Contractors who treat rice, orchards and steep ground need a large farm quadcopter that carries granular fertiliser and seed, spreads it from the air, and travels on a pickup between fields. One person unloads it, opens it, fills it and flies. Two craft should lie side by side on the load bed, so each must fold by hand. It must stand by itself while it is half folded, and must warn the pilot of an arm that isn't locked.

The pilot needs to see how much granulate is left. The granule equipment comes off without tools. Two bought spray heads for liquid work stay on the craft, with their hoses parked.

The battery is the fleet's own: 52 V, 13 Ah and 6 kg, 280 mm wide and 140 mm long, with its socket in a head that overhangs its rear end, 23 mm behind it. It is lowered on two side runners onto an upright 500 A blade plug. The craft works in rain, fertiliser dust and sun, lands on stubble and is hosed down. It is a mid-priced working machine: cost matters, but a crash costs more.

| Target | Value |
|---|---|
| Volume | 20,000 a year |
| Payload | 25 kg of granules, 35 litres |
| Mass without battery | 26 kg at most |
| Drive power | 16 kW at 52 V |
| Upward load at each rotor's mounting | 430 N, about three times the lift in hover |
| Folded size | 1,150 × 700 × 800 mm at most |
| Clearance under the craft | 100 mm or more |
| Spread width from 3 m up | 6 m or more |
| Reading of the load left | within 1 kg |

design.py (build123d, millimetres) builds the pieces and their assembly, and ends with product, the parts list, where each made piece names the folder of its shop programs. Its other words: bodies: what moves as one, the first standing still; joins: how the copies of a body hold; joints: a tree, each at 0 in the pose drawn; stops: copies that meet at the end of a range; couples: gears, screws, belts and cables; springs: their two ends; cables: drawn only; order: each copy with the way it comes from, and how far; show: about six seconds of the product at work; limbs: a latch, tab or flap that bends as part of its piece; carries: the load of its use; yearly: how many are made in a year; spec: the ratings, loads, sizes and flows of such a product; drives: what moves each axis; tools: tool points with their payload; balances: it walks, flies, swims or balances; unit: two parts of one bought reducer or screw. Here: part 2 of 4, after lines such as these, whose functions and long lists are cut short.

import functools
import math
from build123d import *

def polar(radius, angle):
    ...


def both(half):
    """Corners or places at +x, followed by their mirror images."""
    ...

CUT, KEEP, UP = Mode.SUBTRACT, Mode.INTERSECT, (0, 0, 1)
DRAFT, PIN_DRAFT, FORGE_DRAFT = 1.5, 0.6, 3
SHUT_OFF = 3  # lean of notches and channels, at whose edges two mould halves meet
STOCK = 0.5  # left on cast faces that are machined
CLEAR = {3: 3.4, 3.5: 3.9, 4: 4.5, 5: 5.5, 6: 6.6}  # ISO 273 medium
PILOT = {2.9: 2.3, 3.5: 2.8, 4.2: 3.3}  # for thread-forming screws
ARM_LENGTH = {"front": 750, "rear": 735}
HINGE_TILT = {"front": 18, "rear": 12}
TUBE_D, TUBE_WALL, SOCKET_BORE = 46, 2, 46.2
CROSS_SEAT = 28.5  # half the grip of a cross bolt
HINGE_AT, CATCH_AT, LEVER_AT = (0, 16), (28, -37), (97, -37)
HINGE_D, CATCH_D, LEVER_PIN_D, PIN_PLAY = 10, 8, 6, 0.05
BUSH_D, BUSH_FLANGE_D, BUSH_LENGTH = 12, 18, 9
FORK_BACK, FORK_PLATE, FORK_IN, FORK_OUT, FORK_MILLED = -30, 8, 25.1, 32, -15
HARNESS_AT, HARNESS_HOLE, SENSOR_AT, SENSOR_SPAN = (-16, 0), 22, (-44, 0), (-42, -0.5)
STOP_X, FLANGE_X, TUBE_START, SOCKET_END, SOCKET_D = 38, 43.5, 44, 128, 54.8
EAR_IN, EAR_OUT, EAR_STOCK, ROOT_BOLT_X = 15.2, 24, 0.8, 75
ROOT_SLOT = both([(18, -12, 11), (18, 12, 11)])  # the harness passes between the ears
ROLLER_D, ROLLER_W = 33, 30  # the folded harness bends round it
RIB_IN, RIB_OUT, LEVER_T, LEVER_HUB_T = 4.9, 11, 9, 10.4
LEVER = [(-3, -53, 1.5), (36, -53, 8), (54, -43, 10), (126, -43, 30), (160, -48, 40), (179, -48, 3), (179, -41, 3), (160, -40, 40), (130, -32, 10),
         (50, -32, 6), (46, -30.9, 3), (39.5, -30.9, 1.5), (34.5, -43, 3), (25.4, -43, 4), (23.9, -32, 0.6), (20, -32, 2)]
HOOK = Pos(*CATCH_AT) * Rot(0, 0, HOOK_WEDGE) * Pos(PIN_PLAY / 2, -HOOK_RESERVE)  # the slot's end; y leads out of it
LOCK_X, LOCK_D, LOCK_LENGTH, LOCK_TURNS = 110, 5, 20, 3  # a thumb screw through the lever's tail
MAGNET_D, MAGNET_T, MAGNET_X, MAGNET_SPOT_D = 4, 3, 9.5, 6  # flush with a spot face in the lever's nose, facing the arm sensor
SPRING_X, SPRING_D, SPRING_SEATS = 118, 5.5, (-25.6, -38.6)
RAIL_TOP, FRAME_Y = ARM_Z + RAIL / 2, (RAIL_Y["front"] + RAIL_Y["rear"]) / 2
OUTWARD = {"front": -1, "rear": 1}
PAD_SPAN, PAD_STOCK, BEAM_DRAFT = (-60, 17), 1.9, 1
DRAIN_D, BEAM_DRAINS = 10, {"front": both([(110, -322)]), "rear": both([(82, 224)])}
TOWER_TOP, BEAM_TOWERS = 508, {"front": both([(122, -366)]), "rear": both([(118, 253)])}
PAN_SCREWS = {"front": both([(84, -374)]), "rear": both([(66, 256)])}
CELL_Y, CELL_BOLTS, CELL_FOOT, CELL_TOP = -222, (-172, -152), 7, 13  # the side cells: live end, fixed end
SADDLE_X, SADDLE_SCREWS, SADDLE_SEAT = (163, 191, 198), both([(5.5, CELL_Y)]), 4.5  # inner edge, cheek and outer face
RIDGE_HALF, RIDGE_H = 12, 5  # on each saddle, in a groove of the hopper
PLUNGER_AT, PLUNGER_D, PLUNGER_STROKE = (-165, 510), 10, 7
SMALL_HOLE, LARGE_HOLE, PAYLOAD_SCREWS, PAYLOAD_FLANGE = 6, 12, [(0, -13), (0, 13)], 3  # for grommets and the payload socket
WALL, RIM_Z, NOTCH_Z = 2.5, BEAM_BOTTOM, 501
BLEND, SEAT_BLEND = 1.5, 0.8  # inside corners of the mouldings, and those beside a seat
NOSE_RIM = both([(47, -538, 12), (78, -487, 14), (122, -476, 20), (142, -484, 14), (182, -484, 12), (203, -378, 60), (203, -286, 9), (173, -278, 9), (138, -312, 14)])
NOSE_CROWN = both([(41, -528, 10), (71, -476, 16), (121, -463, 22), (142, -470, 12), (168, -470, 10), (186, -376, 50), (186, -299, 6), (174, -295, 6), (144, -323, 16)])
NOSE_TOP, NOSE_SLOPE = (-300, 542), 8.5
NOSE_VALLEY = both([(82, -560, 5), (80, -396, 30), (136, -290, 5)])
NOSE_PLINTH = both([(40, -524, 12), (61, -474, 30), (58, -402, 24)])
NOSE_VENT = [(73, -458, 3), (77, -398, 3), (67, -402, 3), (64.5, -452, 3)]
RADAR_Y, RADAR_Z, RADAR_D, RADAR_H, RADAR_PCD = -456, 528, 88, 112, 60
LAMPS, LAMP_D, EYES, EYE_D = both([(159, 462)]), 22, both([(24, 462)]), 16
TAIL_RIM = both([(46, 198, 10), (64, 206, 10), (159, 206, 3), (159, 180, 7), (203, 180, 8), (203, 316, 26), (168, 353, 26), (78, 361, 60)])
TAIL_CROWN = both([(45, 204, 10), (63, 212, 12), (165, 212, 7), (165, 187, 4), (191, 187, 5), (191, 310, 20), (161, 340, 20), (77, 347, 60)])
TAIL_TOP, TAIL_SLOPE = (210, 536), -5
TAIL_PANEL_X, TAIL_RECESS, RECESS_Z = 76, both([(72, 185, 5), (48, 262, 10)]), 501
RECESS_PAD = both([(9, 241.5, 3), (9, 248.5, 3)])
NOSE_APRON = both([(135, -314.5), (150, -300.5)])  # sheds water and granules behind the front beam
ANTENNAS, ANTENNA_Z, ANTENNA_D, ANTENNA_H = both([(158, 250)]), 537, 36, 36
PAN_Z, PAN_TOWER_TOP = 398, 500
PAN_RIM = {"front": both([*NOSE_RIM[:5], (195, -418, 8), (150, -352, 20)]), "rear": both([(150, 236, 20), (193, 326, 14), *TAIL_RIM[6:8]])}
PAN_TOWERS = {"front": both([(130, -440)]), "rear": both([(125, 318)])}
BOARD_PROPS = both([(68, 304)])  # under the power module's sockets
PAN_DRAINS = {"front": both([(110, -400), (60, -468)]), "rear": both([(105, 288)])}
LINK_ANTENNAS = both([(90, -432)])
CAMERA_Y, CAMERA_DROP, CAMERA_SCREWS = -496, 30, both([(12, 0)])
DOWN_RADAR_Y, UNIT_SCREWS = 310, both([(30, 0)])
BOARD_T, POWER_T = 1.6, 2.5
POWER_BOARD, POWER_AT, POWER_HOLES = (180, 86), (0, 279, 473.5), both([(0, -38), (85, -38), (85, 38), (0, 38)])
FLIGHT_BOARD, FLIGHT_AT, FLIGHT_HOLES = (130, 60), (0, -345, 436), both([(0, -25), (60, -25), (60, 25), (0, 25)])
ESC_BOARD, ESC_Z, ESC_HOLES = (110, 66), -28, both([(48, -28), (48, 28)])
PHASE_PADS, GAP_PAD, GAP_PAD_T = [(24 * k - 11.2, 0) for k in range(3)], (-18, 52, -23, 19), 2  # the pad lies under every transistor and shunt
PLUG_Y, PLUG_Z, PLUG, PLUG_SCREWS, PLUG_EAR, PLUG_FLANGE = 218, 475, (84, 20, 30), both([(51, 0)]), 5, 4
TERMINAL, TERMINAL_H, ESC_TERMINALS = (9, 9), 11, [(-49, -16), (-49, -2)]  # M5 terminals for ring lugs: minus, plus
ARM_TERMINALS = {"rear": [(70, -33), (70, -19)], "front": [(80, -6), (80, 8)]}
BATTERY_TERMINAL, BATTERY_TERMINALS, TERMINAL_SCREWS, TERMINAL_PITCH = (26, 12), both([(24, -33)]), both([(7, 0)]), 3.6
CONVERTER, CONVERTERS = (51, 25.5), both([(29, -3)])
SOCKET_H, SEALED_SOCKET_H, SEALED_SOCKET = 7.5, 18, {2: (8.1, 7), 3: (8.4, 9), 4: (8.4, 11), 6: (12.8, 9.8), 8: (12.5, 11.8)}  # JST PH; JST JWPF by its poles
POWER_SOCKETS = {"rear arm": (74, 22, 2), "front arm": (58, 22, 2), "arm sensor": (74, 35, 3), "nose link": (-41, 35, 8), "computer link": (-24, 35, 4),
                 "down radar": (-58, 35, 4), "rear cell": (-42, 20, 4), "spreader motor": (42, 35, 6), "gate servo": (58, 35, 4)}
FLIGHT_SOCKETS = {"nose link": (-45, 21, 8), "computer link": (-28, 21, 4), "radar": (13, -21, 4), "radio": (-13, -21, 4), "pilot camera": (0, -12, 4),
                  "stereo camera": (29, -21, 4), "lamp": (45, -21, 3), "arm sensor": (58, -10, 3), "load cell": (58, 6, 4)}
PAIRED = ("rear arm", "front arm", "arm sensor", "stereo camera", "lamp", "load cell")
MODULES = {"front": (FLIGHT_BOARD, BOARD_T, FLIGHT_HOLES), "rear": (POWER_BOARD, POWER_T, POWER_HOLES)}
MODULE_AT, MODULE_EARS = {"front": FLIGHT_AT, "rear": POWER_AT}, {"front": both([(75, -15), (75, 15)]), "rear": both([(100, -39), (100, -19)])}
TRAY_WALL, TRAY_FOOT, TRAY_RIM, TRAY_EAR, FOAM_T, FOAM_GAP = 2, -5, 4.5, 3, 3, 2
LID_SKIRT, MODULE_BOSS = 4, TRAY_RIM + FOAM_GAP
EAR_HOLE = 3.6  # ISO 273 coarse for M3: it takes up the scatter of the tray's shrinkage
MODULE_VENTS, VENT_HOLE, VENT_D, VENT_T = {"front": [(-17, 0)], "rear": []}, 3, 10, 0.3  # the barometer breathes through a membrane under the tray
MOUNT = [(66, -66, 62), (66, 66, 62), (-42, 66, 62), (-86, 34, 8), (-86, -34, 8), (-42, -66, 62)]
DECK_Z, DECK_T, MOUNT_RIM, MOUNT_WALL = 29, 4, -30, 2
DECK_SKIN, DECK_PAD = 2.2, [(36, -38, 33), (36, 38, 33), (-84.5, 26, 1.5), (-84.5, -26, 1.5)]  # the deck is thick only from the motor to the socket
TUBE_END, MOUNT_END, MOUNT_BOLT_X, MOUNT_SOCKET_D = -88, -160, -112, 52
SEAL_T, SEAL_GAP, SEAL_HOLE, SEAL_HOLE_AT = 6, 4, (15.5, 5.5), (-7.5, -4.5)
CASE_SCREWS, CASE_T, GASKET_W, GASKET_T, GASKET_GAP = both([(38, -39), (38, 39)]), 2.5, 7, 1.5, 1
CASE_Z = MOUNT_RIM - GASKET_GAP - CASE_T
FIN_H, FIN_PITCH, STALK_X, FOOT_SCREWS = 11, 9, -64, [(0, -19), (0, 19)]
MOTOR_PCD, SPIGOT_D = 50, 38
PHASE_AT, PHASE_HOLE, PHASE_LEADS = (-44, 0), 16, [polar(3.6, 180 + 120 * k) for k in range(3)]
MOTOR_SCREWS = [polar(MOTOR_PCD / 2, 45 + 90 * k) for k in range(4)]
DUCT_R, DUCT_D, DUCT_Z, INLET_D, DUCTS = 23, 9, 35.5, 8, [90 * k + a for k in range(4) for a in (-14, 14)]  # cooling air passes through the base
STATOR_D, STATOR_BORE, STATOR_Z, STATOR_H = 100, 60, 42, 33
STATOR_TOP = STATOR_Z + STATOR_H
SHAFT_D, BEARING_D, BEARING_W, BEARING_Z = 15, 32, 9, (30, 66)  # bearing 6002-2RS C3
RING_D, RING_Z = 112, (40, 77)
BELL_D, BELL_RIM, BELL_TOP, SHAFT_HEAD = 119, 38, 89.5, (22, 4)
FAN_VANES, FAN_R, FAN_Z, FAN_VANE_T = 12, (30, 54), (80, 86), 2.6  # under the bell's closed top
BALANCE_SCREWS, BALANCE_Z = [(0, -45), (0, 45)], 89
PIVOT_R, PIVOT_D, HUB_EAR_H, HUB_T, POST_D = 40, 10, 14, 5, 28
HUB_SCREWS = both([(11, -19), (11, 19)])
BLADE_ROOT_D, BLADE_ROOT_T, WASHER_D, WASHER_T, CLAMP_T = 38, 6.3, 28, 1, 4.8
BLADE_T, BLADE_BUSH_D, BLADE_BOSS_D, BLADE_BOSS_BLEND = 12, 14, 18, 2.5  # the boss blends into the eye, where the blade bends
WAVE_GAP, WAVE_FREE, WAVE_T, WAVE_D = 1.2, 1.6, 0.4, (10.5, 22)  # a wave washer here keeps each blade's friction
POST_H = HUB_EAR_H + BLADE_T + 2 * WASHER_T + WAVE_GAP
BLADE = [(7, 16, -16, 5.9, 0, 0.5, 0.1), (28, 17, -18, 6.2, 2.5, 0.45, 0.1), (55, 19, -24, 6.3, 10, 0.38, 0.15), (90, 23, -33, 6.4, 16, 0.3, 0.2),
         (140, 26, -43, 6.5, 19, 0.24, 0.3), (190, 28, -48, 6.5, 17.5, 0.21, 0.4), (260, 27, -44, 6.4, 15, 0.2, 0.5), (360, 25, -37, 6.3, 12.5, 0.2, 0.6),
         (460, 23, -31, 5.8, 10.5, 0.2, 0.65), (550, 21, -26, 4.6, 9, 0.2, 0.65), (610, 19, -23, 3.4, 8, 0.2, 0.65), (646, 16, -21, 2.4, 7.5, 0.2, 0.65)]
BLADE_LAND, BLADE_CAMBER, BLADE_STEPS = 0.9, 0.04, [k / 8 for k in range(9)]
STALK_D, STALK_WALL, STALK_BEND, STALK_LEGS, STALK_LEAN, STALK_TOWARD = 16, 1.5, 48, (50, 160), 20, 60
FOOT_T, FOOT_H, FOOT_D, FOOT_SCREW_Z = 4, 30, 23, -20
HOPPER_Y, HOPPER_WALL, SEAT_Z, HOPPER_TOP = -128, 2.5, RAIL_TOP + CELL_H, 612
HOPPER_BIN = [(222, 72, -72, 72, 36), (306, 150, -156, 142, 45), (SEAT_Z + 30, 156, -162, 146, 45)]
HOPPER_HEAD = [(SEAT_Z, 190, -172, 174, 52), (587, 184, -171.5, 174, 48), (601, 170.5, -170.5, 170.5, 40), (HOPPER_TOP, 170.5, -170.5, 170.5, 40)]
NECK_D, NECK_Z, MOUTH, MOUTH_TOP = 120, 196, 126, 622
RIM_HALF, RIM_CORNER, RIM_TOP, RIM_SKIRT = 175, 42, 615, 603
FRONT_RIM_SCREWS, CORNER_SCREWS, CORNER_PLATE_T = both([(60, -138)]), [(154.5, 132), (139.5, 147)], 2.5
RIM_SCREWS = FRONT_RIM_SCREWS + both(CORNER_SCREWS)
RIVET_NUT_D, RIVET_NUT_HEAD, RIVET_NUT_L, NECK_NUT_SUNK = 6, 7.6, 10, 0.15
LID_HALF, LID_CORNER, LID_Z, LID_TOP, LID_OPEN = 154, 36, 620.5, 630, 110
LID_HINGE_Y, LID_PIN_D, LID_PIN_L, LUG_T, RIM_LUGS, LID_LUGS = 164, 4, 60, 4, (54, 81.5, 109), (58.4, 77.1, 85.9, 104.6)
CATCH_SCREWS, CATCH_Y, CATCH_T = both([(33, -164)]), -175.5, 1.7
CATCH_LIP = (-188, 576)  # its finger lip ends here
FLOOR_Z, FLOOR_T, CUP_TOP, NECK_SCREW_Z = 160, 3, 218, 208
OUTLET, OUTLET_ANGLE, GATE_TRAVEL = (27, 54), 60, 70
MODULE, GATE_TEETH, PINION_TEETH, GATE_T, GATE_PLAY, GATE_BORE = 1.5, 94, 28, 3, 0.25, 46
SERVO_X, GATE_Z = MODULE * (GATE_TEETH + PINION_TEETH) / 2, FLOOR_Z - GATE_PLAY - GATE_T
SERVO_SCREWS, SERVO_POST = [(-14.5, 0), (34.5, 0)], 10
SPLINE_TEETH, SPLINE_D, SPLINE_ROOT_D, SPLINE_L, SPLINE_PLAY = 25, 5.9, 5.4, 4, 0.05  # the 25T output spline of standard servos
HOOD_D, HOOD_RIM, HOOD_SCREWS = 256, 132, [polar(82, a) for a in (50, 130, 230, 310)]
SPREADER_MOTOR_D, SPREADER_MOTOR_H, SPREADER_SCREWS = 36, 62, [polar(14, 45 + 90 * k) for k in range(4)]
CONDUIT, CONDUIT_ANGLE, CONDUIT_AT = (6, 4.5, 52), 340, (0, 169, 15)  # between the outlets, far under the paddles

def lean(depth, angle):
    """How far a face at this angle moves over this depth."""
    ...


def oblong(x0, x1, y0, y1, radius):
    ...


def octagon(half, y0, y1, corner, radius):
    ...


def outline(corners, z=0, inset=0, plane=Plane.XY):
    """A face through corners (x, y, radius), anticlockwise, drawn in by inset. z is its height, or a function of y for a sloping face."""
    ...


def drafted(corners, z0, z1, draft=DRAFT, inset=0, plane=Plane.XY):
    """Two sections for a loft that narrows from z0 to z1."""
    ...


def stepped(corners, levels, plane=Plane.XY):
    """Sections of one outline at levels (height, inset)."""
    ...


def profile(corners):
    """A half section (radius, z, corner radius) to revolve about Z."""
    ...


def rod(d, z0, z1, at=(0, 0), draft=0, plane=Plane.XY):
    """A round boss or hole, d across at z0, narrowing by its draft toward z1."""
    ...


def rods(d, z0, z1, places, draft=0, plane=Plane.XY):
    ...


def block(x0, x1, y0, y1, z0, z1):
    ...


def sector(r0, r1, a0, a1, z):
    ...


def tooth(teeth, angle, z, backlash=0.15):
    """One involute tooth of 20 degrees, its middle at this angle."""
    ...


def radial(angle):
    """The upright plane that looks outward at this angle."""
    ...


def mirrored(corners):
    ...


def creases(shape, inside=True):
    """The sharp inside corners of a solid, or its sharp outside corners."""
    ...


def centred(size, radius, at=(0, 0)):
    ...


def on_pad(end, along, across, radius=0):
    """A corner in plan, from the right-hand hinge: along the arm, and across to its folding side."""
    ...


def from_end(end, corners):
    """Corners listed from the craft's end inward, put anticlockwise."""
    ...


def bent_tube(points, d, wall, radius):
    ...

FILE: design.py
def lever_forging():
    with BuildPart() as part:
        for s in (1, -1):
            loft(drafted(LEVER, 0, s * LEVER_T / 2, FORGE_DRAFT))
            loft(drafted(oblong(LEVER_AT[0] - 4.5, SPRING_X + 6, LEVER_AT[1] - 4.5, LEVER_AT[1] + 4.5, 4), s * LEVER_T / 2, s * LEVER_HUB_T / 2, 15))
    return part.part


def make_latch_lever():
    """Its ramp rides over the catch pin as the arm opens. The lock screw wedges the hook home; with it backed off, the thumb end lifts the hook again."""
    with BuildPart() as part:
        add(lever_forging())
        with Locations(LEVER_AT):
            Hole(LEVER_PIN_D / 2)
        with BuildSketch(), Locations(HOOK * Pos(0, 6)):
            SlotCenterToCenter(12, CATCH_D, 90)
        extrude(amount=LEVER_T, both=True, mode=CUT)
        add([rod(SPRING_D + 0.5, *SPRING_SEATS, (0, SPRING_X), plane=Plane.ZX), rod(LOCK_D, 0, -50, (0, LOCK_X), plane=Plane.ZX)], mode=CUT)
        for d, floor in ((MAGNET_SPOT_D, MAGNET_X), (MAGNET_D + 0.1, MAGNET_X + MAGNET_T)):
            add(rod(d, 0, floor, SENSOR_AT, plane=Plane.YZ), mode=CUT)
    return part.part


LOCK_SEAT = lean(LOCK_X - 2 - FLANGE_X, PIN_DRAFT) - SOCKET_D / 2  # where the screw's tip bears on the socket


def make_lock_screw():
    r = LOCK_D / 2
    with BuildPart() as part:
        revolve(profile([(0, -LOCK_LENGTH), (r - 0.5, -LOCK_LENGTH), (r, 0.5 - LOCK_LENGTH), (r, 0), (5, 0), (5, 4), (10, 4), (10, 11, 1), (0, 11)]))
        add(rods(4, 4, 11, [polar(11, 30 * k) for k in range(12)]), mode=CUT)
    return part.part


def make_harness_roller():
    r, z = ROLLER_D / 2, ROLLER_W / 2
    half = [(HINGE_D / 2 + 0.1, z), (7, z), (7, 1), (r - 1.5, 1), (r - 1.5, z), (r, z, 1)]
    return turned([*[(x, -y, *rest) for x, y, *rest in half], *reversed(half)])


def make_root_grommet():
    """Covers the cast edge that the harness slides over"""
    with BuildPart() as part:
        loft(drafted(ROOT_SLOT, TUBE_START, STOP_X - STOCK, 3, plane=Plane.YZ))
        extrude([outline(ROOT_SLOT, x, -1.5, Plane.YZ) for x in (STOP_X - STOCK - 1, TUBE_START)], 1, (1, 0, 0))
        extrude(outline(ROOT_SLOT, TUBE_START + 1, 1.4, Plane.YZ), 10, (-1, 0, 0), mode=CUT)
    return part.part


def sleeve(outer, inner, length):
    with BuildPart() as part:
        with BuildSketch():
            Circle(outer / 2)
            Circle(inner / 2, mode=CUT)
        extrude(amount=length)
    return part.part


def make_latch_spring():
    return sleeve(SPRING_D, SPRING_D - 1.6, SPRING_SEATS[0] - SPRING_SEATS[1])


def turned(corners):
    with BuildPart() as part:
        revolve(profile(corners))
    return part.part


HINGE_GRIP, HINGE_THREAD, HINGE_STUD = 2 * FORK_OUT + 0.3, 6, 11  # the nut seats on the pin's shoulder, and doesn't pinch the fork


def make_hinge_pin():
    r, stud, tip = (HINGE_D - PIN_PLAY) / 2, HINGE_THREAD / 2, -HINGE_GRIP - HINGE_STUD
    with BuildPart() as part:
        revolve(profile([(0, tip), (stud - 0.6, tip), (stud, tip + 0.6), (stud, -HINGE_GRIP), (r - 0.4, -HINGE_GRIP), (r, 0.4 - HINGE_GRIP), (r, 0), (8, 0), (8, 6, 1), (0, 6)]))
        with BuildSketch(Plane.XY.offset(6)):
            RegularPolygon(3, 6, major_radius=False)
        extrude(amount=-3.5, mode=CUT)
    return part.part


LEVER_SEAT = RIB_OUT - lean(LEVER_AT[0] - 5 - FLANGE_X, PIN_DRAFT)
# diameter, grip, groove and clip thickness of the pins that a DIN 6799 clip keeps
CATCH_PIN, LEVER_PIN = (CATCH_D, 2 * FORK_OUT + 0.1, 7, 0.9), (LEVER_PIN_D, 2 * LEVER_SEAT + 0.1, 5, 0.7)


def clip_pin(d, grip, groove, clip_t):
    r = (d - PIN_PLAY) / 2
    with BuildPart() as part:
        revolve(profile([(0, -grip - 3.5), (r - 0.5, -grip - 3.5), (r, -grip - 3), (r, 0), (d / 2 + 2, 0), (d / 2 + 2, 2.5, 0.8), (0, 2.5)]))
        revolve(profile(oblong(groove / 2, d, -grip - clip_t - 0.05, -grip, 0)), mode=CUT)
    return part.part


def make_catch_pin():
    return clip_pin(*CATCH_PIN)


def make_lever_pin():
    return clip_pin(*LEVER_PIN)


def make_hinge_bush():
    return turned([(HINGE_D / 2, 1 - BUSH_LENGTH), (BUSH_D / 2 - 0.3, 1 - BUSH_LENGTH), (BUSH_D / 2 + 0.01, 1.5 - BUSH_LENGTH), (BUSH_D / 2 + 0.01, 0),
                   (BUSH_FLANGE_D / 2, 0), (BUSH_FLANGE_D / 2, 1), (HINGE_D / 2, 1)])


def make_arm_tube(end):
    """Its root is drilled for both the left and the right hinge."""
    with BuildPart() as part:
        with BuildSketch(Plane.YZ.offset(TUBE_START)):
            Circle(TUBE_D / 2)
            Circle(TUBE_D / 2 - TUBE_WALL, mode=CUT)
        extrude(amount=ARM_LENGTH[end] + TUBE_END - SEAL_GAP - TUBE_START)
        with Locations(Pos(ARM_LENGTH[end] + MOUNT_BOLT_X, 0), *[Pos(ROOT_BOLT_X, 0) * Rot(s * HINGE_TILT[end], 0, 0) for s in (1, -1)]):
            Hole(CLEAR[5] / 2)
    return part.part


# ---------------------------------------------------------------- motor mount and speed controller
def mount_room(inset, z0, z1):
    return drafted(MOUNT, z0, z1, PIN_DRAFT, inset)


def mount_casting():
    ceiling, wall_x = DECK_Z - DECK_SKIN, MOUNT[3][0] + 2
    with BuildPart() as part:
        loft(stepped(MOUNT, [(MOUNT_RIM, 0.6), (0, 0), (DECK_Z + STOCK, 0.6)]), ruled=True)
        fillet(part.faces().sort_by(Axis.Z)[-1].edges(), 4)
        add(rod(MOUNT_SOCKET_D, wall_x, MOUNT_END, plane=Plane.YZ))
        for s in (1, -1):
            add(rod(14, s * 20, s * CROSS_SEAT, (MOUNT_BOLT_X, 0), 5))
        loft(mount_room(MOUNT_WALL + 0.6, MOUNT_RIM, ceiling), mode=CUT)
        loft(drafted(DECK_PAD, ceiling, DECK_Z - DECK_T, 20))
        add(rods(9, ceiling, MOUNT_RIM, CASE_SCREWS, 0.6))
        for x, y in CASE_SCREWS:
            rib = Plane.XY.rotated((0, 0, math.degrees(math.atan2(y, x))))
            loft(drafted(oblong(57, 65.8 if x > 0 else 76.8, -1.6, 1.6, 0), ceiling, MOUNT_RIM, 0.6, plane=rib))
        add(rod(SOCKET_BORE - 0.4, MOUNT_END, TUBE_END, draft=PIN_DRAFT, plane=Plane.YZ), mode=CUT)
        add(rod(34, TUBE_END, wall_x + 4, draft=3, plane=Plane.YZ), mode=CUT)
    return part.part


def make_motor_mount():
    with BuildPart() as part:
        add(mount_casting())
        add(block(-100, 80, -80, 80, DECK_Z, DECK_Z + 5), mode=CUT)
        with Locations(Plane((MOUNT_END, 0, 0), z_dir=(-1, 0, 0))):
            CounterSinkHole(SOCKET_BORE / 2, SOCKET_BORE / 2 + 0.5, TUBE_END - MOUNT_END, 90)
        for d, places in ((SPIGOT_D, [(0, 0)]), (CLEAR[6], MOTOR_SCREWS), (PHASE_HOLE, [PHASE_AT]), (CLEAR[5], [(MOUNT_BOLT_X, 0)])):
            with Locations(*places):
                Hole(d / 2)
        add(rods(4, MOUNT_RIM, MOUNT_RIM + 11, CASE_SCREWS), mode=CUT)
    return part.part


def make_controller_gasket():
    """Squeezed by a third when the case's collars meet the mount"""
    with BuildPart() as part:
        extrude(outline(MOUNT, 0, 0.6), GASKET_T, UP)
        extrude(outline(MOUNT, 0, 0.6 + GASKET_W), GASKET_T, UP, mode=CUT)
    return part.part


def make_harness_seal():
    """Squeezed by a third between the tube's end and the mount; its slot stretches over the lugs and shuts round the leads"""
    with BuildPart() as part:
        with BuildSketch():
            Circle(TUBE_D / 2)
            with Locations(SEAL_HOLE_AT):
                SlotOverall(*SEAL_HOLE, 90, mode=CUT)
        extrude(amount=SEAL_T)
    return part.part


STALK_SCREWS = [(STALK_X + x, y) for x, y in FOOT_SCREWS]


def case_casting():
    """The finned floor of the motor mount, which carries and cools the controller"""
    top = CASE_Z + CASE_T
    with BuildPart() as part:
        loft(drafted(MOUNT, top, CASE_Z, inset=0.6))
        for k in range(-3, 4):
            loft(drafted(oblong(-46, 58 - k * k, k * FIN_PITCH - 1.3, k * FIN_PITCH + 1.3, 1), CASE_Z, CASE_Z - FIN_H, 2))
        add(rods(7, top, ESC_Z, ESC_HOLES, 3))
        add(rods(9, top, MOUNT_RIM, CASE_SCREWS, 3))
        add(rods(7.5, CASE_Z, CASE_Z - 5, ESC_HOLES, 3))
        add(rods(9.5, top, top + 9, STALK_SCREWS, 3))
        loft(drafted(oblong(*GAP_PAD, 3), top, ESC_Z - GAP_PAD_T, 5))
    return part.part


def make_controller_case():
    with BuildPart() as part:
        add(case_casting())
        with Locations(*CASE_SCREWS):
            Hole(CLEAR[4] / 2)
        with Locations((STALK_X, 0)):
            Hole(SMALL_HOLE / 2)
        add(rods(3, ESC_Z, ESC_Z - 6, ESC_HOLES), mode=CUT)
        add(rods(4, CASE_Z, CASE_Z + 7.5, STALK_SCREWS), mode=CUT)
    return part.part


def board(size, holes, wire_holes=(), wire_d=0, thickness=BOARD_T):
    with BuildPart() as part:
        with BuildSketch():
            RectangleRounded(*size, 3)
            with Locations(*holes):
                Circle(1.6, mode=CUT)
            for spot in wire_holes:
                with Locations(spot):
                    Circle(wire_d / 2, mode=CUT)
        extrude(amount=thickness)
    return part.part


def make_controller_board():
    return board(ESC_BOARD, ESC_HOLES, PHASE_PADS, 4.4)


def make_power_board():
    pins = [(x + spot.position.X, y + spot.position.Y) for x, y in BATTERY_TERMINALS for spot in GridLocations(TERMINAL_PITCH, TERMINAL_PITCH, 7, 3)]
    return board(POWER_BOARD, POWER_HOLES, pins, 1.5, POWER_T)


def make_flight_board():
    return board(FLIGHT_BOARD, FLIGHT_HOLES)


def module_windows(end):
    """Outlines of the sealed parts that stand out through a module's lid."""
    sockets = FLIGHT_SOCKETS if end == "front" else POWER_SOCKETS
    parts = [(SEALED_SOCKET[poles], both([(x, y)]) if name in PAIRED else [(x, y)]) for name, (x, y, poles) in sockets.items()]
    if end == "rear":
        parts += [(TERMINAL, both(ARM_TERMINALS["front"] + ARM_TERMINALS["rear"])), (BATTERY_TERMINAL, BATTERY_TERMINALS), (CONVERTER, CONVERTERS)]
    return [centred(size, 0, spot) for size, spots in parts for spot in spots]


def tray_outline(end):
    return centred([size + 2 * TRAY_WALL + 2.4 for size in MODULES[end][0]], 6)


def module_tray(end):
    """z from the board's underside"""
    size, thickness, holes = MODULES[end]
    floor, rim = TRAY_FOOT + TRAY_WALL, thickness + TRAY_RIM
    with BuildPart() as part:
        loft(drafted(tray_outline(end), TRAY_FOOT, rim, 1))
        for x, y in MODULE_EARS[end]:
            loft(drafted(centred((16, 9), 3, (x - math.copysign(3.5, x), y)), TRAY_FOOT, TRAY_FOOT + TRAY_EAR))
        loft(drafted(centred(size, 3), rim, floor, 1, -0.8), mode=CUT)
        add(rods(6, floor, 0, holes, DRAFT))
        fillet(creases(part), TRAY_WALL / 2)
        add(rods(3.2, TRAY_FOOT, 0, holes, -PIN_DRAFT) + rods(EAR_HOLE, TRAY_FOOT, 0, MODULE_EARS[end], -PIN_DRAFT)
            + rods(VENT_HOLE, TRAY_FOOT, floor, MODULE_VENTS[end], -PIN_DRAFT), mode=CUT)
    return part.part


def module_seal(end):
    """Stuck into the lid; the tray's rim squeezes it by a third, and its windows stretch round the sockets"""
    with BuildPart() as part:
        extrude(outline(tray_outline(end)), FOAM_T, UP)
        extrude([outline(window, 0, 0.2) for window in module_windows(end)], FOAM_T, UP, mode=CUT)
        with Locations(*MODULES[end][2]):
            Hole(3.2)
    return part.part


def module_lid(end):
    """z from its underside. Its skirt sheds water past the seal"""
    holes, board_top = MODULES[end][2], -MODULE_BOSS
    with BuildPart() as part:
        loft(drafted(tray_outline(end), -LID_SKIRT, TRAY_WALL, inset=-0.4 - TRAY_WALL))
        loft(drafted(tray_outline(end), -LID_SKIRT, 0, inset=-0.4), mode=CUT)
        add(rods(6.4, 0, board_top, holes, DRAFT))
        add(rods(PILOT[2.9] + 0.1, board_top, 0.6, holes, PIN_DRAFT), mode=CUT)
        extrude([outline(window, 0, -0.6) for window in module_windows(end)], TRAY_WALL, UP, mode=CUT)
    return part.part


def make_flight_tray():
    return module_tray("front")


def make_power_tray():
    return module_tray("rear")


def make_flight_vent():
    return turned(oblong(0, VENT_D / 2, 0, VENT_T, 0))


def make_flight_seal():
    return module_seal("front")


def make_power_seal():
    return module_seal("rear")


def make_flight_lid():
    return module_lid("front")


def make_power_lid():
    return module_lid("rear")


def make_plug_seal():
    """Squeezed by a third between the battery plug's flange and the tail cover"""
    with BuildPart() as part:
        extrude(outline(centred(PLUG, 4), 0, -PLUG_FLANGE), FOAM_T, UP)
        extrude(outline(centred(PLUG, 4)), FOAM_T, UP, mode=CUT)
    return part.part


# ---------------------------------------------------------------- motor
BASE_R, BASE_SPIGOT_H, BASE_BORE, BEARING_SEAT = 32, 3, 28, BEARING_D - 0.02  # the seats are N7


def make_motor_base():
    seat, foot, r = (STATOR_BORE - 0.06) / 2, DECK_Z - BASE_SPIGOT_H, BEARING_SEAT / 2
    spigot, low, high = (SPIGOT_D - 0.06) / 2, BEARING_Z[0] + BEARING_W, BEARING_Z[1]
    with BuildPart() as part:
        revolve(profile([(r + 0.5, foot), (spigot - 0.5, foot), (spigot, foot + 0.5), (spigot, DECK_Z), (BASE_R, DECK_Z), (BASE_R, STATOR_Z), (seat, STATOR_Z),
                         (seat, STATOR_TOP - 0.5), (seat - 0.5, STATOR_TOP), (r + 0.5, STATOR_TOP), (r, STATOR_TOP - 0.5), (r, high), (BASE_BORE / 2, high),
                         (BASE_BORE / 2, low), (r, low), (r, foot + 0.5)]))
        add(rods(6, DECK_Z, DECK_Z + 14, MOTOR_SCREWS), mode=CUT)
        for angle in DUCTS:
            with Locations(polar(DUCT_R, angle)):
                add(turned([(0, DUCT_Z - 1 - lean(DUCT_D / 2, 31)), (DUCT_D / 2, DUCT_Z - 1), (DUCT_D / 2, STATOR_TOP), (0, STATOR_TOP)]), mode=CUT)
            add(rod(INLET_D, DUCT_R + 1, BASE_R + 1, (0, DUCT_Z), plane=radial(angle)) + rod(INLET_D, DUCT_R + 1, DUCT_R - 1.3, (0, DUCT_Z), 59, radial(angle)), mode=CUT)
    return part.part


def bell_casting():
    """Top and skirt are joined by the vanes of a fan, which draws air up through the windings and throws it out at the shoulder."""
    r, top, (low, high) = BELL_D / 2, BELL_TOP + STOCK, FAN_Z
    with BuildPart() as part:
        revolve(profile([(r, BELL_RIM), (r - 0.8, low), (FAN_R[1], low), (FAN_R[1] + 0.2, RING_Z[1] - STOCK), (RING_D / 2 - 1, RING_Z[1] - STOCK), (RING_D / 2 - 0.3, BELL_RIM)]))
        revolve(profile([(FAN_R[1] - 0.4, high), (FAN_R[1] - 0.6, high + 2, 1), (36, high + 2.5), (33, top), (SHAFT_D / 2 - 0.9, top), (SHAFT_D / 2 - 0.5, STATOR_TOP - STOCK),
                         (9.8, STATOR_TOP - STOCK), (12, high)]))
        add(rods(11, high, low, HUB_SCREWS, 3) + rods(8, high + 1, BALANCE_Z, BALANCE_SCREWS, 10) + rods(7, high, high - 2, BALANCE_SCREWS, 10))
        for k in range(FAN_VANES):
            spoke = Plane.XY.rotated((0, 0, 360 / FAN_VANES * (k + 0.5)))
            loft([outline(oblong(FAN_R[0], reach, -FAN_VANE_T / 2, FAN_VANE_T / 2, 0), z, inset, spoke) for reach, z, inset in ((r - 1.2, low, 0.1), (FAN_R[1] - 1, high + 1, 0))])
    return part.part


def make_motor_bell():
    with BuildPart() as part:
        add(bell_casting())
        revolve(profile([(50, BELL_RIM), (RING_D / 2 + 0.55, BELL_RIM), (RING_D / 2 + 0.05, BELL_RIM + 0.5), (RING_D / 2 + 0.05, RING_Z[1]), (50, RING_Z[1])]), mode=CUT)
        add([rod(SHAFT_D, BELL_RIM, BELL_TOP), rod(30, STATOR_TOP, BELL_RIM), rod(BELL_D, BELL_TOP, BELL_TOP + 2)], mode=CUT)
        for places, d in ((HUB_SCREWS, 5), (BALANCE_SCREWS, 3)):
            with Locations(*places):
                Hole(d / 2)
    return part.part


SHAFT_FOOT = BEARING_Z[0] + 0.5


def make_motor_shaft():
    """k5 in the bearings, pressed into the bell under its head"""
    r, press, top = SHAFT_D / 2 + 0.003, SHAFT_D / 2 + 0.02, BELL_TOP + SHAFT_HEAD[1]
    with BuildPart() as part:
        revolve(profile([(0, SHAFT_FOOT), (r - 0.5, SHAFT_FOOT), (r, SHAFT_FOOT + 0.5), (r, STATOR_TOP), (press, STATOR_TOP + 0.5), (press, BELL_TOP),
                         (SHAFT_HEAD[0] / 2, BELL_TOP), (SHAFT_HEAD[0] / 2, top - 0.5), (SHAFT_HEAD[0] / 2 - 0.5, top), (0, top)]))
        add(rod(6, SHAFT_FOOT, SHAFT_FOOT + 13), mode=CUT)
    return part.part


SPACER = (19, 15.2, BEARING_Z[1] - BEARING_Z[0] - BEARING_W)


def make_bearing_spacer():
    return sleeve(*SPACER)


def make_stator():
    """36 wound teeth; the cooling air passes between the coils"""
    with BuildPart() as part:
        for span in ((STATOR_BORE / 2, 37.5), (47.5, STATOR_D / 2)):
            revolve(profile(oblong(*span, STATOR_Z, STATOR_TOP, 0)))
        with Locations((0, 0, STATOR_Z + STATOR_H / 2)), PolarLocations(42.5, 36):
            Box(11, 5.5, STATOR_H + 8)
    return part.part


def make_magnet_ring():
    """42 magnets in a steel yoke"""
    with BuildPart() as part:
        revolve(profile(oblong(53.5, RING_D / 2, *RING_Z, 0)))
        with Locations((0, 0, STATOR_Z + STATOR_H / 2)), PolarLocations(STATOR_D / 2 + 2.3, 42):
            Box(3.4, 6.4, STATOR_H)
    return part.part


# ---------------------------------------------------------------- rotor
def lozenge(middle, ear):
    """A plate round the rotor's axis and both pivots."""
    slope = (middle - ear) / PIVOT_R
    x, y = middle / slope, middle / math.sqrt(1 - slope * slope)
    return [(x, 0, ear), (0, y, middle), (-x, 0, ear), (0, -y, middle)]


PIVOTS = both([(PIVOT_R, 0)])


def hub_forging():
    with BuildPart() as part:
        loft(drafted(lozenge(30, 16), -STOCK, HUB_T, FORGE_DRAFT))
        add(rods(29, HUB_T, HUB_EAR_H + STOCK, PIVOTS, FORGE_DRAFT))
        add(rod(POST_D + 2, HUB_T, POST_H + STOCK, draft=FORGE_DRAFT))
        add(rod(19, POST_H + STOCK, 10, draft=5), mode=CUT)
    return part.part


def make_rotor_hub():
    with BuildPart() as part:
        add(hub_forging())
        add([block(-70, 70, -40, 40, -2, 0), rod(40, POST_H, POST_H + 2), *rods(34, HUB_EAR_H, HUB_EAR_H + 2, PIVOTS)], mode=CUT)
        add(rod(SHAFT_HEAD[0] + 0.1, 0, SHAFT_HEAD[1] + 0.5), mode=CUT)  # centres on the shaft's head
        with Locations(*PIVOTS):
            Hole(4)
        with Locations(*HUB_SCREWS):
            Hole(CLEAR[5] / 2)
    return part.part


def clamp_forging():
    with BuildPart() as part:
        loft(drafted(lozenge(28, 14), -STOCK, CLAMP_T, FORGE_DRAFT))
        chamfer(part.faces().sort_by(Axis.Z)[-1].edges(), 1.2)
        revolve(profile([(12, CLAMP_T), (20, CLAMP_T), (18, CLAMP_T + 2), (14, CLAMP_T + 2)]))
    return part.part


def make_blade_clamp():
    with BuildPart() as part:
        add(clamp_forging())
        add(block(-70, 70, -40, 40, -2, 0), mode=CUT)
        with Locations(*PIVOTS):
            Hole(PIVOT_D / 2)
    return part.part


def blade_line(row, face):
    """Points from the leading to the trailing edge: on the upper face (1), the camber line (0) or the lower face (-1)."""
    x, lead, trail, thick, pitch, crest, taper = row
    points = []
    for t in ((1 - math.cos(math.pi * step)) / 2 for step in BLADE_STEPS):
        y = lead + (trail - lead) * t
        fullness = (t / crest * ((1 - t) / (1 - crest)) ** (1 / crest - 1)) ** taper
        camber = BLADE_CAMBER * min(pitch / 7.5, 1) * (lead - trail) * (4 * t * (1 - t) - 0.5)
        points.append(Vector(x, y, y * math.tan(math.radians(pitch)) + camber + face * (BLADE_LAND + (thick - BLADE_LAND) * fullness) / 2))
    return points


def aerofoil(row):
    upper, lower = (Edge.make_spline(blade_line(row, face), parameters=BLADE_STEPS) for face in (1, -1))
    return Face(Wire([upper, Edge.make_line(upper @ 1, lower @ 1), lower, Edge.make_line(lower @ 0, upper @ 0)]))


def blade_wing():
    with BuildPart() as wing:
        loft([aerofoil(row) for row in BLADE])
    return wing.part


def with_eye(wing, bore=BLADE_BUSH_D):
    """A blade's wing joined to its solid pivot eye, which is moulded round a bush."""
    r, z, boss = BLADE_ROOT_D / 2, BLADE_ROOT_T / 2, BLADE_BOSS_D / 2
    half = [(r - 0.05, z), (boss, z, BLADE_BOSS_BLEND), (boss - 0.1, BLADE_T / 2), (0, BLADE_T / 2)]
    with BuildPart() as part:
        add(wing)
        revolve(profile([*[(x, -y, *radius) for x, y, *radius in reversed(half)], (r, 0), *half]).rotate(Axis.Z, 100))
        Hole(bore / 2)
    return part.part


@functools.cache
def make_blade_ccw():
    return with_eye(blade_wing())

def make_blade_cw():
    with BuildPart() as part:
        add(make_blade_ccw())
        mirror(about=Plane.XZ, mode=Mode.REPLACE)
    return part.part


def make_blade_washer():
    return sleeve(WASHER_D, PIVOT_D + 0.3, WASHER_T)


def make_blade_bush():
    return sleeve(BLADE_BUSH_D, PIVOT_D + 0.1, BLADE_T)


def make_blade_spring():
    """Three waves at their free height; squeezed into the gap they press with about 220 N"""
    def section(angle):
        z = (WAVE_FREE - WAVE_T) / 2 * math.cos(math.radians(3 * angle))
        return profile(oblong(WAVE_D[0] / 2, WAVE_D[1] / 2, z - WAVE_T / 2, z + WAVE_T / 2, 0)).rotate(Axis.Z, angle)

    with BuildPart() as part:
        for start in (30, 210):
            loft([section(start + 15 * k) for k in range(13)])
    return part.part


# ---------------------------------------------------------------- covers
def sloping(top, slope, drop):
    """Height along y of a face that lies drop under the crown."""
    return lambda y: top[1] - drop + (y - top[0]) * math.tan(math.radians(slope))


def ridges(room):
    """The sharp edges of the room under a cover, above its rim."""
    return creases(room, inside=False).filter_by(lambda edge: edge.center().Z > RIM_Z)


def cover_form(rim, crown, top, slope, wall):
    """Skirt, bevel and crown, wall inside the skin."""
    with BuildPart() as form:
        loft([outline(rim, RIM_Z - wall, wall), outline(rim, sloping(top, slope, 17 + 0.3 * wall), 2.5 + wall), outline(crown, sloping(top, slope, wall), 0.5 * wall)], ruled=True)
        fillet(max(form.faces(), key=lambda f: f.area * (f.center().Z > NOTCH_Z)).edges(), 6 - wall)
        if wall == WALL:
            fillet(ridges(form), 6 - wall)
    return form.part


def hollow(corners, floor, depth, spread, wall):
    """A sunk panel with sloping sides, wall inside the skin."""
    height = floor if callable(floor) else lambda y: floor
    grow = wall * math.tan(math.atan2(depth, spread) / 2)
    return dent([outline(corners, lambda y: height(y) - wall + depth, -grow - spread), outline(corners, lambda y: height(y) - wall, -grow)], BLEND + wall)


@functools.cache
def nose_form(wall=0):
    with BuildPart() as form:
        add(cover_form(NOSE_RIM, NOSE_CROWN, NOSE_TOP, NOSE_SLOPE, wall))
        add(hollow(NOSE_VALLEY, sloping(NOSE_TOP, NOSE_SLOPE, 10), 14, 16, wall), mode=CUT)
        if wall == WALL:
            fillet(ridges(form), BLEND)
        loft([outline(NOSE_PLINTH, 492, wall), outline(NOSE_PLINTH, RADAR_Z - wall, wall + 4)])
        fillet(form.faces().filter_by(Plane.XY).sort_by(Axis.Z)[-1].edges(), 4 - wall)
        fillet(creases(form), BLEND + wall)
    return form.part


@functools.cache
def tail_form(wall=0):
    panel = hollow(oblong(3 - TAIL_PANEL_X, TAIL_PANEL_X - 3, 170, 390, 3), sloping(TAIL_TOP, TAIL_SLOPE, 5), 8, 6, wall)
    recess, seats = hollow(TAIL_RECESS, RECESS_Z, 45, 8, wall), rods(ANTENNA_D + 8 - 2 * wall, ANTENNA_Z - 14, ANTENNA_Z - wall, ANTENNAS, 8)
    with BuildPart() as form:
        add(cover_form(TAIL_RIM, TAIL_CROWN, TAIL_TOP, TAIL_SLOPE, wall))
        for feature, mode, radius in ((panel, CUT, 2), (recess, CUT, BLEND), (seats, Mode.ADD, SEAT_BLEND)):
            add(feature, mode=mode)
            if wall == WALL:
                fillet(ridges(form), radius)
        fillet(creases(form), SEAT_BLEND)
    return form.part


def frame_clearance(end):
    """The notches that let the beam, the forks and the latches through a cover's skirt."""
    fork = from_end(end, [on_pad(end, a, b, 1) for a, b in ((-43, -73), (67, -73), (67, 31), (-43, 31))])
    span = sorted((FRAME_Y, on_pad(end, FORK_BACK, PAD_SPAN[0])[1] + OUTWARD[end] * 2))
    with BuildPart() as notches:
        for corners, top in ((oblong(-230, 230, *span, 0), RAIL_TOP + 1), (fork, NOTCH_Z), (mirrored(fork), NOTCH_Z)):
            loft(drafted(corners, top, RIM_Z - 2 * WALL, -SHUT_OFF))
    return notches.part


def cover(end, form, ceiling):
    with BuildPart() as part:
        add(form())
        add(form(WALL), mode=CUT)
        add(frame_clearance(end), mode=CUT)
        for places, z in ((BEAM_TOWERS[end], TOWER_TOP), (PAN_TOWERS[end], PAN_TOWER_TOP)):  # screw bosses
            add(rods(8, z, ceiling(places[0][1]) + WALL / 2, places, -1))
            fillet(part.edges(Select.NEW), SEAT_BLEND)
            add(rods(PILOT[4.2], z, ceiling(places[0][1]) - 0.5, places), mode=CUT)
    return part.part


def nose_ports():
    """Diameter, place (x, z) and the skirt's y for each lamp and stereo camera"""
    return [(LAMP_D, at, NOSE_RIM[4][1]) for at in LAMPS] + [(EYE_D, at, NOSE_RIM[0][1]) for at in EYES]


RADAR_SCREWS = [polar(RADAR_PCD / 2, 45 + 90 * k) for k in range(4)]


def make_nose_cover():
    with BuildPart() as part:
        add(cover("front", nose_form, sloping(NOSE_TOP, NOSE_SLOPE, WALL)))
        loft([outline(NOSE_APRON, RAIL_TOP + 1), outline(NOSE_APRON, sloping((NOSE_APRON[1][1], RAIL_TOP + 2.5), -8, 0), 0.1)])
        fillet(part.edges(Select.NEW).filter_by_position(Axis.Z, RAIL_TOP + 2, NOTCH_Z).sort_by(SortBy.LENGTH)[-1], SEAT_BLEND)
        for vent in (NOSE_VENT, mirrored(NOSE_VENT)):
            extrude(outline(vent, 490), 40, UP, mode=CUT)
        add(rods(CLEAR[4], RADAR_Z, RADAR_Z - 4, [(x, RADAR_Y + y) for x, y in RADAR_SCREWS]), mode=CUT)
        add(rod(24, RADAR_Z, RADAR_Z - 4, (0, RADAR_Y)), mode=CUT)
        add([rod(d + 0.2, y - 1, y + 6, (z, x), plane=Plane.ZX) for d, (x, z), y in nose_ports()], mode=CUT)
    return part.part


def make_tail_cover():
    with BuildPart() as part:
        add(cover("rear", tail_form, sloping(TAIL_TOP, TAIL_SLOPE, WALL)))
        extrude(outline(oblong(-PLUG[0] / 2, PLUG[0] / 2, PLUG_Y - PLUG[1] / 2, PLUG_Y + PLUG[1] / 2, 4), RECESS_Z - 4, -0.6), 5, UP, mode=CUT)
        loft(drafted(RECESS_PAD, RECESS_Z, RECESS_Z + 1.2))
        add(rods(12.4, ANTENNA_Z, ANTENNA_Z - 4, ANTENNAS), mode=CUT)
    return part.part


def pan_form(end, wall=0):
    """The belly pan before its screw wells, wall inside the skin"""
    with BuildPart() as form:
        loft(stepped(PAN_RIM[end], [(PAN_Z + wall, 6 + 0.6 * wall), (PAN_Z + 7 + 0.3 * wall, 0.8 + wall), (RIM_Z, wall)]), ruled=True)
    return form.part


def pan_wells(end, wall):
    props = rods(12 + 2 * wall, PAN_Z, POWER_AT[2] + TRAY_FOOT - WALL + wall, BOARD_PROPS if end == "rear" else [], 1.2)
    return [*props, *rods(15 + 2 * wall, PAN_Z, PAN_TOWER_TOP - WALL + wall, PAN_TOWERS[end], 1.2), *rods(11 + 2 * wall, PAN_Z, RIM_Z - WALL + wall, PAN_SCREWS[end], 2)]


def pan(end, holes):
    with BuildPart() as part:
        add(pan_form(end))
        add(pan_form(end, WALL), mode=CUT)
        add(pan_wells(end, WALL))
        fillet(creases(part), BLEND)
        add(pan_wells(end, 0), mode=CUT)
        fillet(creases(part), SEAT_BLEND)
        for d, places in [(CLEAR[4], PAN_TOWERS[end] + PAN_SCREWS[end]), (DRAIN_D, PAN_DRAINS[end]), *holes]:
            add(rods(d, PAN_Z, PAN_TOWER_TOP, places), mode=CUT)
    return part.part


def make_nose_pan():
    return pan("front", [(CLEAR[3], [(x, CAMERA_Y) for x, _ in CAMERA_SCREWS]), (10, [(0, CAMERA_Y)]), (12.4, LINK_ANTENNAS)])


def make_tail_pan():
    return pan("rear", [(CLEAR[3], [(x, DOWN_RADAR_Y) for x, _ in UNIT_SCREWS]), (12, [(0, DOWN_RADAR_Y)])])


# ---------------------------------------------------------------- atomiser stalk
def stalk_path():
    knee = Vector(0, 0, -FOOT_T - STALK_LEGS[0])
    drop, reach = polar(STALK_LEGS[1], STALK_LEAN)
    return [Vector(0, 0, -FOOT_T), knee, knee + Vector(reach, 0, -drop)]


def stalk_tip():
    return Pos(stalk_path()[-1]) * Rot(0, -STALK_LEAN, 0)


def make_atomiser_stalk():
    with BuildPart() as part:
        add(bent_tube(stalk_path(), STALK_D, STALK_WALL, STALK_BEND))
        add([rod(PILOT[3.5], 4, STALK_D, (0, FOOT_SCREW_Z), plane=radial(a)) for a in (0, 120, 240)], mode=CUT)
        add(rod(PILOT[3.5], 4, STALK_D, (0, 10), plane=Plane(stalk_tip() * Plane.YZ.location)), mode=CUT)
    return part.part


def foot_moulding():
    with BuildPart() as part:
        loft(drafted(oblong(-13, 13, -25, 25, 9), 0, -FOOT_T))
        add(rod(FOOT_D + 2 * lean(FOOT_SCREW_Z + FOOT_T, PIN_DRAFT), -FOOT_T, -FOOT_H, draft=PIN_DRAFT))
        add(rod(STALK_D + 0.05, -FOOT_T, -FOOT_H, draft=-PIN_DRAFT), mode=CUT)
        add(rod(10, 0, -FOOT_T, draft=-2), mode=CUT)
        with Locations(*FOOT_SCREWS):
            Hole(CLEAR[4] / 2)
    return part.part


def make_stalk_foot():
    with BuildPart() as part:
        add(foot_moulding())
        add([rod(3.8, 4, FOOT_D, (0, FOOT_SCREW_Z), plane=radial(STALK_TOWARD + a)) for a in (0, 120, 240)], mode=CUT)
    return part.part


# ---------------------------------------------------------------- hopper
def level_edges(shape, z):
    return shape.edges().filter_by(lambda edge: all(abs(edge.position_at(t).Z - z) < 0.01 for t in (0, 0.5, 1)))


def hopper_tier(rows, rises, radii, wall):
    """One tier of the hopper, wall inside the skin: each row moves up by its rise in walls, and its level edges are rounded."""
    with BuildPart() as tier:
        loft([outline(octagon(*row[1:], min(26, row[4])), row[0] + rise * wall, 0.42 * wall if row is HOPPER_BIN[0] else wall) for row, rise in zip(rows, rises)], ruled=True)
        for row, rise, radius in zip(rows, rises, radii):
            if radius:
                fillet(level_edges(tier, row[0] + rise * wall), radius - wall)
    return tier.part


def dent(sections, radius):
    """A pocket from its mouth to its floor, whose edge is rounded."""
    with BuildPart() as pocket:
        loft(sections)
        fillet(pocket.faces().sort_by_distance(sections[1].center())[0].edges(), radius)
    return pocket.part


def hopper_form(wall=0, past=0):
    """The hopper's skin, or the room wall inside it; both necks run on by past."""
    mouth = Solid.extrude(outline(octagon(MOUTH, -MOUTH, MOUTH, 32, 26), HOPPER_TOP - 5, wall), (0, 0, MOUTH_TOP + past - HOPPER_TOP + 5))
    parts = [hopper_tier(HOPPER_BIN, (1, 0.42, 0), (14, 14, 0), wall), rod(NECK_D - 2 * wall, NECK_Z - past, HOPPER_BIN[0][0] + 5), mouth]
    with BuildPart() as form:
        add(hopper_tier(HOPPER_HEAD, (1, -0.42, -0.42, -1), (8, 0, 0, 5), wall))
        for part, blend in zip(parts, (2, 3.5, 3)):
            add(part)
            fillet(form.edges(Select.NEW), wall + blend)
        for facing in (0, 180):  # stiffening panels
            panel = both([(55, 335, 14), (78, 415, 14)])
            loft(stepped(panel, [(146 - wall, -0.4 * wall), (158 - wall, -12 - 0.4 * wall)], radial(facing)), mode=CUT)
        groove = [(CELL_Y - HOPPER_Y + y, SEAT_Z + z, 0.6) for y, z in both([(RIDGE_HALF + 2.3, -2), (RIDGE_HALF + 0.3 - RIDGE_H, RIDGE_H)])]
        pocket = centred((24, 14), 4, (PLUNGER_AT[0] - HOPPER_Y, PLUNGER_AT[1] + 3))
        for side in (1, -1):  # for the ridges and plungers of the saddles
            add(dent([outline(groove, side * x, -wall, Plane.YZ) for x in (SADDLE_X[2], SADDLE_X[0] - wall)], wall + 0.4), mode=CUT)
            add(dent(drafted(pocket, side * SADDLE_X[1], side * (SADDLE_X[1] - PLUNGER_STROKE - 2 - wall), 3, -wall, Plane.YZ), wall + 1), mode=CUT)
    return form.part


NECK_SCREWS = (45, 135, 225, 315)
NECK_NUTS = [radial(a).location * Pos(0, NECK_SCREW_Z, NECK_D / 2 - NECK_NUT_SUNK) for a in NECK_SCREWS]
RIM_NUTS = [Pos(x, y, HOPPER_TOP) for x, y in RIM_SCREWS]


def make_hopper():
    with BuildPart() as part:
        add(hopper_form())
        add(hopper_form(HOPPER_WALL, 1), mode=CUT)
        with Locations(*NECK_NUTS, *RIM_NUTS):
            add(turned([(0, -4), (RIVET_NUT_D / 2, -4), (RIVET_NUT_D / 2, (RIVET_NUT_D - RIVET_NUT_HEAD) / 2), (RIVET_NUT_HEAD / 2 + 0.5, 0.5), (0, 0.5)]), mode=CUT)
    return part.part


RIM = octagon(RIM_HALF, -RIM_HALF, RIM_HALF, RIM_CORNER, 28)
LID = octagon(LID_HALF, -LID_HALF, LID_HALF, LID_CORNER, 26)
LID_WITH_TAB = both([(42, -173, 5), (46, -LID_HALF, 3), *LID[:4]])


def rim_moulding():
    with BuildPart() as part:
        loft(drafted(RIM, RIM_SKIRT, RIM_TOP))
        fillet(part.faces().sort_by(Axis.Z)[-1].edges(), 2.5)
        loft(drafted(RIM, RIM_SKIRT, HOPPER_TOP, inset=WALL), mode=CUT)
        loft(drafted(LID, RIM_TOP, LID_TOP - WALL, inset=3.5))
        loft(drafted(LID, LID_TOP - WALL, RIM_TOP, inset=6), mode=CUT)
        loft(drafted(octagon(MOUTH + 4, -MOUTH - 4, MOUTH + 4, 34, 29), RIM_TOP, HOPPER_TOP, 3), mode=CUT)
        for x, in both([(x,) for x in RIM_LUGS]):
            loft([outline(oblong(x - LUG_T / 2, x + LUG_T / 2, LID_HINGE_Y - 7, LID_HINGE_Y + 7, 0), RIM_TOP),
                  outline(oblong(x - LUG_T / 2, x + LUG_T / 2, LID_HINGE_Y - 4, LID_HINGE_Y + 4, 0), LID_Z + 4.5, 0.15)])
    return part.part


def make_hopper_rim():
    with BuildPart() as part:
        add(rim_moulding())
        add(rods(CLEAR[4], RIM_TOP, HOPPER_TOP, RIM_SCREWS), mode=CUT)
        add(rod(LID_PIN_D - 0.1, -RIM_HALF, RIM_HALF, (LID_HINGE_Y, LID_Z), plane=Plane.YZ), mode=CUT)
    return part.part


def make_corner_plate():
    """Spreads the pull of the two screws at each hinge corner of the rim."""
    pitch = math.dist(*CORNER_SCREWS)
    with BuildPart() as part:
        loft(drafted(centred((pitch + 18, 16), 5), 0, CORNER_PLATE_T, 5))
        with Locations(*both([(pitch / 2, 0)])):
            Hole(CLEAR[4] / 2)
    return part.part


LID_LUG = [(-11, 0), (-5.5, 0), (-3, -4.4, 2), (2.5, -4.4, 2), (5, 0), polar(9.7, LID_OPEN - 34.3), (-8, 13), (-27.5, 13), (-22, 9), (-11, 9)]  # its heel stops the open lid


def lid_moulding():
    with BuildPart() as part:
        loft(drafted(LID_WITH_TAB, LID_Z, LID_TOP, 2))
        fillet(part.faces().sort_by(Axis.Z)[-1].edges(), 2)
        loft(stepped(LID, [(LID_TOP, 12), (LID_TOP + 4, 18)]))
        loft(drafted(LID_WITH_TAB, LID_Z, LID_TOP - WALL, 2, WALL), mode=CUT)
        loft(stepped(LID, [(LID_TOP - WALL, 13), (LID_TOP + 4 - WALL, 19)]), mode=CUT)
        with BuildPart():
            for x, in both([(x,) for x in LID_LUGS]):
                loft(stepped(oblong(x - LUG_T / 2, x + LUG_T / 2, 130, 180, 0), [(LID_Z - 10, 0.15), (LID_Z, 0), (LID_Z + 14, 0.2)]), ruled=True)
            extrude(outline(LID_LUG, -LID_HALF, plane=Plane((0, LID_HINGE_Y, LID_Z), (0, 1, 0), (1, 0, 0))), 2 * LID_HALF, (1, 0, 0), mode=KEEP)
        add(rods(7, LID_TOP - WALL, LID_Z, CATCH_SCREWS, 1))
        add(rods(PILOT[2.9], LID_TOP, LID_Z, CATCH_SCREWS), mode=CUT)
    return part.part


def make_hopper_lid():
    with BuildPart() as part:
        add(lid_moulding())
        add(rod(LID_PIN_D + 0.2, -RIM_HALF, RIM_HALF, (LID_HINGE_Y, LID_Z), plane=Plane.YZ), mode=CUT)
    return part.part


def make_lid_catch():
    """A spring tongue whose barb snaps under the rim. A finger behind its lip frees it with about 12 N."""
    top, barb, front, (lip, foot) = LID_TOP + WALL, RIM_SKIRT - 0.2, CATCH_Y - CATCH_T, CATCH_LIP
    side = [(-156, LID_TOP), (-156, top), (front + 0.5, top, 2), (front, barb - 4.5, 2), (lip - CATCH_T + 0.2, foot + 12, 3), (lip - CATCH_T, foot), (lip, foot),
            (lip + 0.2, foot + 11, 1.5), (CATCH_Y - 0.3, barb - 5.8), (CATCH_Y + 2, barb - 1), (CATCH_Y + 2, barb), (CATCH_Y, barb), (CATCH_Y + 0.4, LID_TOP, 0.5)]
    with BuildPart() as part:
        extrude(outline(side, -45, plane=Plane.YZ), 90, (1, 0, 0))
        loft(drafted(oblong(-43, 43, -200, -150, 0), foot - 1, top + 1, 1), mode=KEEP)
        add(rods(3.2, top, LID_TOP, CATCH_SCREWS), mode=CUT)
    return part.part


# ---------------------------------------------------------------- spreader
CUP_D = NECK_D + 7  # at the neck screws


def outlets(z, turn=0):
    return [sector(*OUTLET, a + turn - OUTLET_ANGLE / 2, a + turn + OUTLET_ANGLE / 2, z) for a in (90, 270)]


def housing_moulding():
    top, posts = FLOOR_Z + FLOOR_T, [(SERVO_X + x, y) for x, y in SERVO_SCREWS]
    flange = [(134, -15, 6), (134, 15, 6), (74, 22, 10), (61, 71, 8), (-61, 71, 8), (-70, 0, 60), (-61, -71, 8), (61, -71, 8), (74, -22, 10)]
    with BuildPart() as part:
        loft(drafted(flange, FLOOR_Z, top))
        add(rod(CUP_D + 2 * lean(NECK_SCREW_Z - top, PIN_DRAFT), top, CUP_TOP, draft=PIN_DRAFT))
        add([rod(NECK_D + 1.4, NECK_Z - 1, CUP_TOP, draft=-PIN_DRAFT), rod(NECK_D - 0.6, NECK_Z - 1, top, draft=PIN_DRAFT)], mode=CUT)
        fillet(creases(part).group_by(Axis.Z)[0], BLEND)
        add(rods(7, top, top + SERVO_POST, posts, 1))
        fillet(creases(part), SEAT_BLEND)
        add(rod(GATE_BORE - 0.4, FLOOR_Z, GATE_Z, draft=PIN_DRAFT))
        add(rod(GATE_BORE - 6, GATE_Z, FLOOR_Z, draft=2), mode=CUT)
        fillet(creases(part).sort_by(SortBy.LENGTH)[0], BLEND)  # the gate runs in the corner outside this ring
        add(rods(PILOT[2.9], top + SERVO_POST, top, posts), mode=CUT)
        for outlet in outlets(FLOOR_Z):
            extrude(outlet, FLOOR_T, UP, mode=CUT)
        for d, places in ((12.2, [(0, 0), (SERVO_X, 0)]), (CLEAR[3], SPREADER_SCREWS), (3.8, HOOD_SCREWS)):
            add(rods(d, FLOOR_Z, top, places), mode=CUT)
    return part.part


def make_spreader_housing():
    with BuildPart() as part:
        add(housing_moulding())
        add([rod(CLEAR[4], NECK_D / 2 - 2, CUP_D / 2 + 1, (0, NECK_SCREW_Z), plane=radial(a)) for a in NECK_SCREWS], mode=CUT)
        add(rod(CONDUIT[0] + 0.1, NECK_D / 2 - 3, CUP_D / 2 + 1, CONDUIT_AT, plane=radial(CONDUIT_ANGLE)), mode=CUT)
    return part.part


def make_metering_gate():
    with BuildPart() as part:
        add(rod(MODULE * (GATE_TEETH - 2.5), 0, GATE_T))
        extrude([tooth(GATE_TEETH, (k + 0.5) * 360 / GATE_TEETH, 0) for k in range(-22, 3)], GATE_T, UP)
        Hole(GATE_BORE / 2)
        for outlet in outlets(0, -GATE_TRAVEL):
            extrude(outlet, GATE_T, UP, mode=CUT)
    return part.part


def servo_spline(play=0):
    """The section of the servo's output, or with play that of the hole for it."""
    return outline([polar((d + play) / 2, (k + n / 2) * 360 / SPLINE_TEETH) for k in range(SPLINE_TEETH) for n, d in enumerate((SPLINE_D, SPLINE_ROOT_D))])


def make_gate_pinion():
    with BuildPart() as part:
        add(rod(MODULE * (PINION_TEETH - 2.5), 0, GATE_T))
        extrude([tooth(PINION_TEETH, k * 360 / PINION_TEETH, 0) for k in range(PINION_TEETH)], GATE_T, UP)
        add([rod(11, *span, draft=5) for span in ((0, -1.5), (GATE_T, SPLINE_L))])
        extrude(servo_spline(SPLINE_PLAY), SPLINE_L, UP, mode=CUT)
        Hole(CLEAR[3] / 2)
    return part.part


HOOD_TOP = GATE_Z - GATE_PLAY


def make_spreader_hood():
    """A ribbed cone over the disc; its crest carries the gate."""
    r = HOOD_D / 2
    with BuildPart() as part:
        revolve(profile([(r - 3, HOOD_RIM), (r, HOOD_RIM), (r - 1, HOOD_RIM + 5, 2), (64, HOOD_TOP - 5), (62.5, HOOD_TOP), (58, HOOD_TOP), (60.5, HOOD_TOP - 7), (r - 3.5, HOOD_RIM + 3)]))
        for k in range(12):
            rib = Rot(0, 0, 15 + 30 * k) * Pos(2, 0, HOOD_TOP + 8.5)
            loft([outline(oblong(68, r - 4, -1, 1, 0), 0, inset, Plane(rib * Pos(0, 0, up) * Rot(0, 13, 0))) for up, inset in ((0, 0), (3.5, 0.2))])
        add(rods(7.5, FLOOR_Z, HOOD_TOP - 10.5, HOOD_SCREWS, -1))
        add(rods(PILOT[3.5], FLOOR_Z, FLOOR_Z - 11, HOOD_SCREWS), mode=CUT)
    return part.part
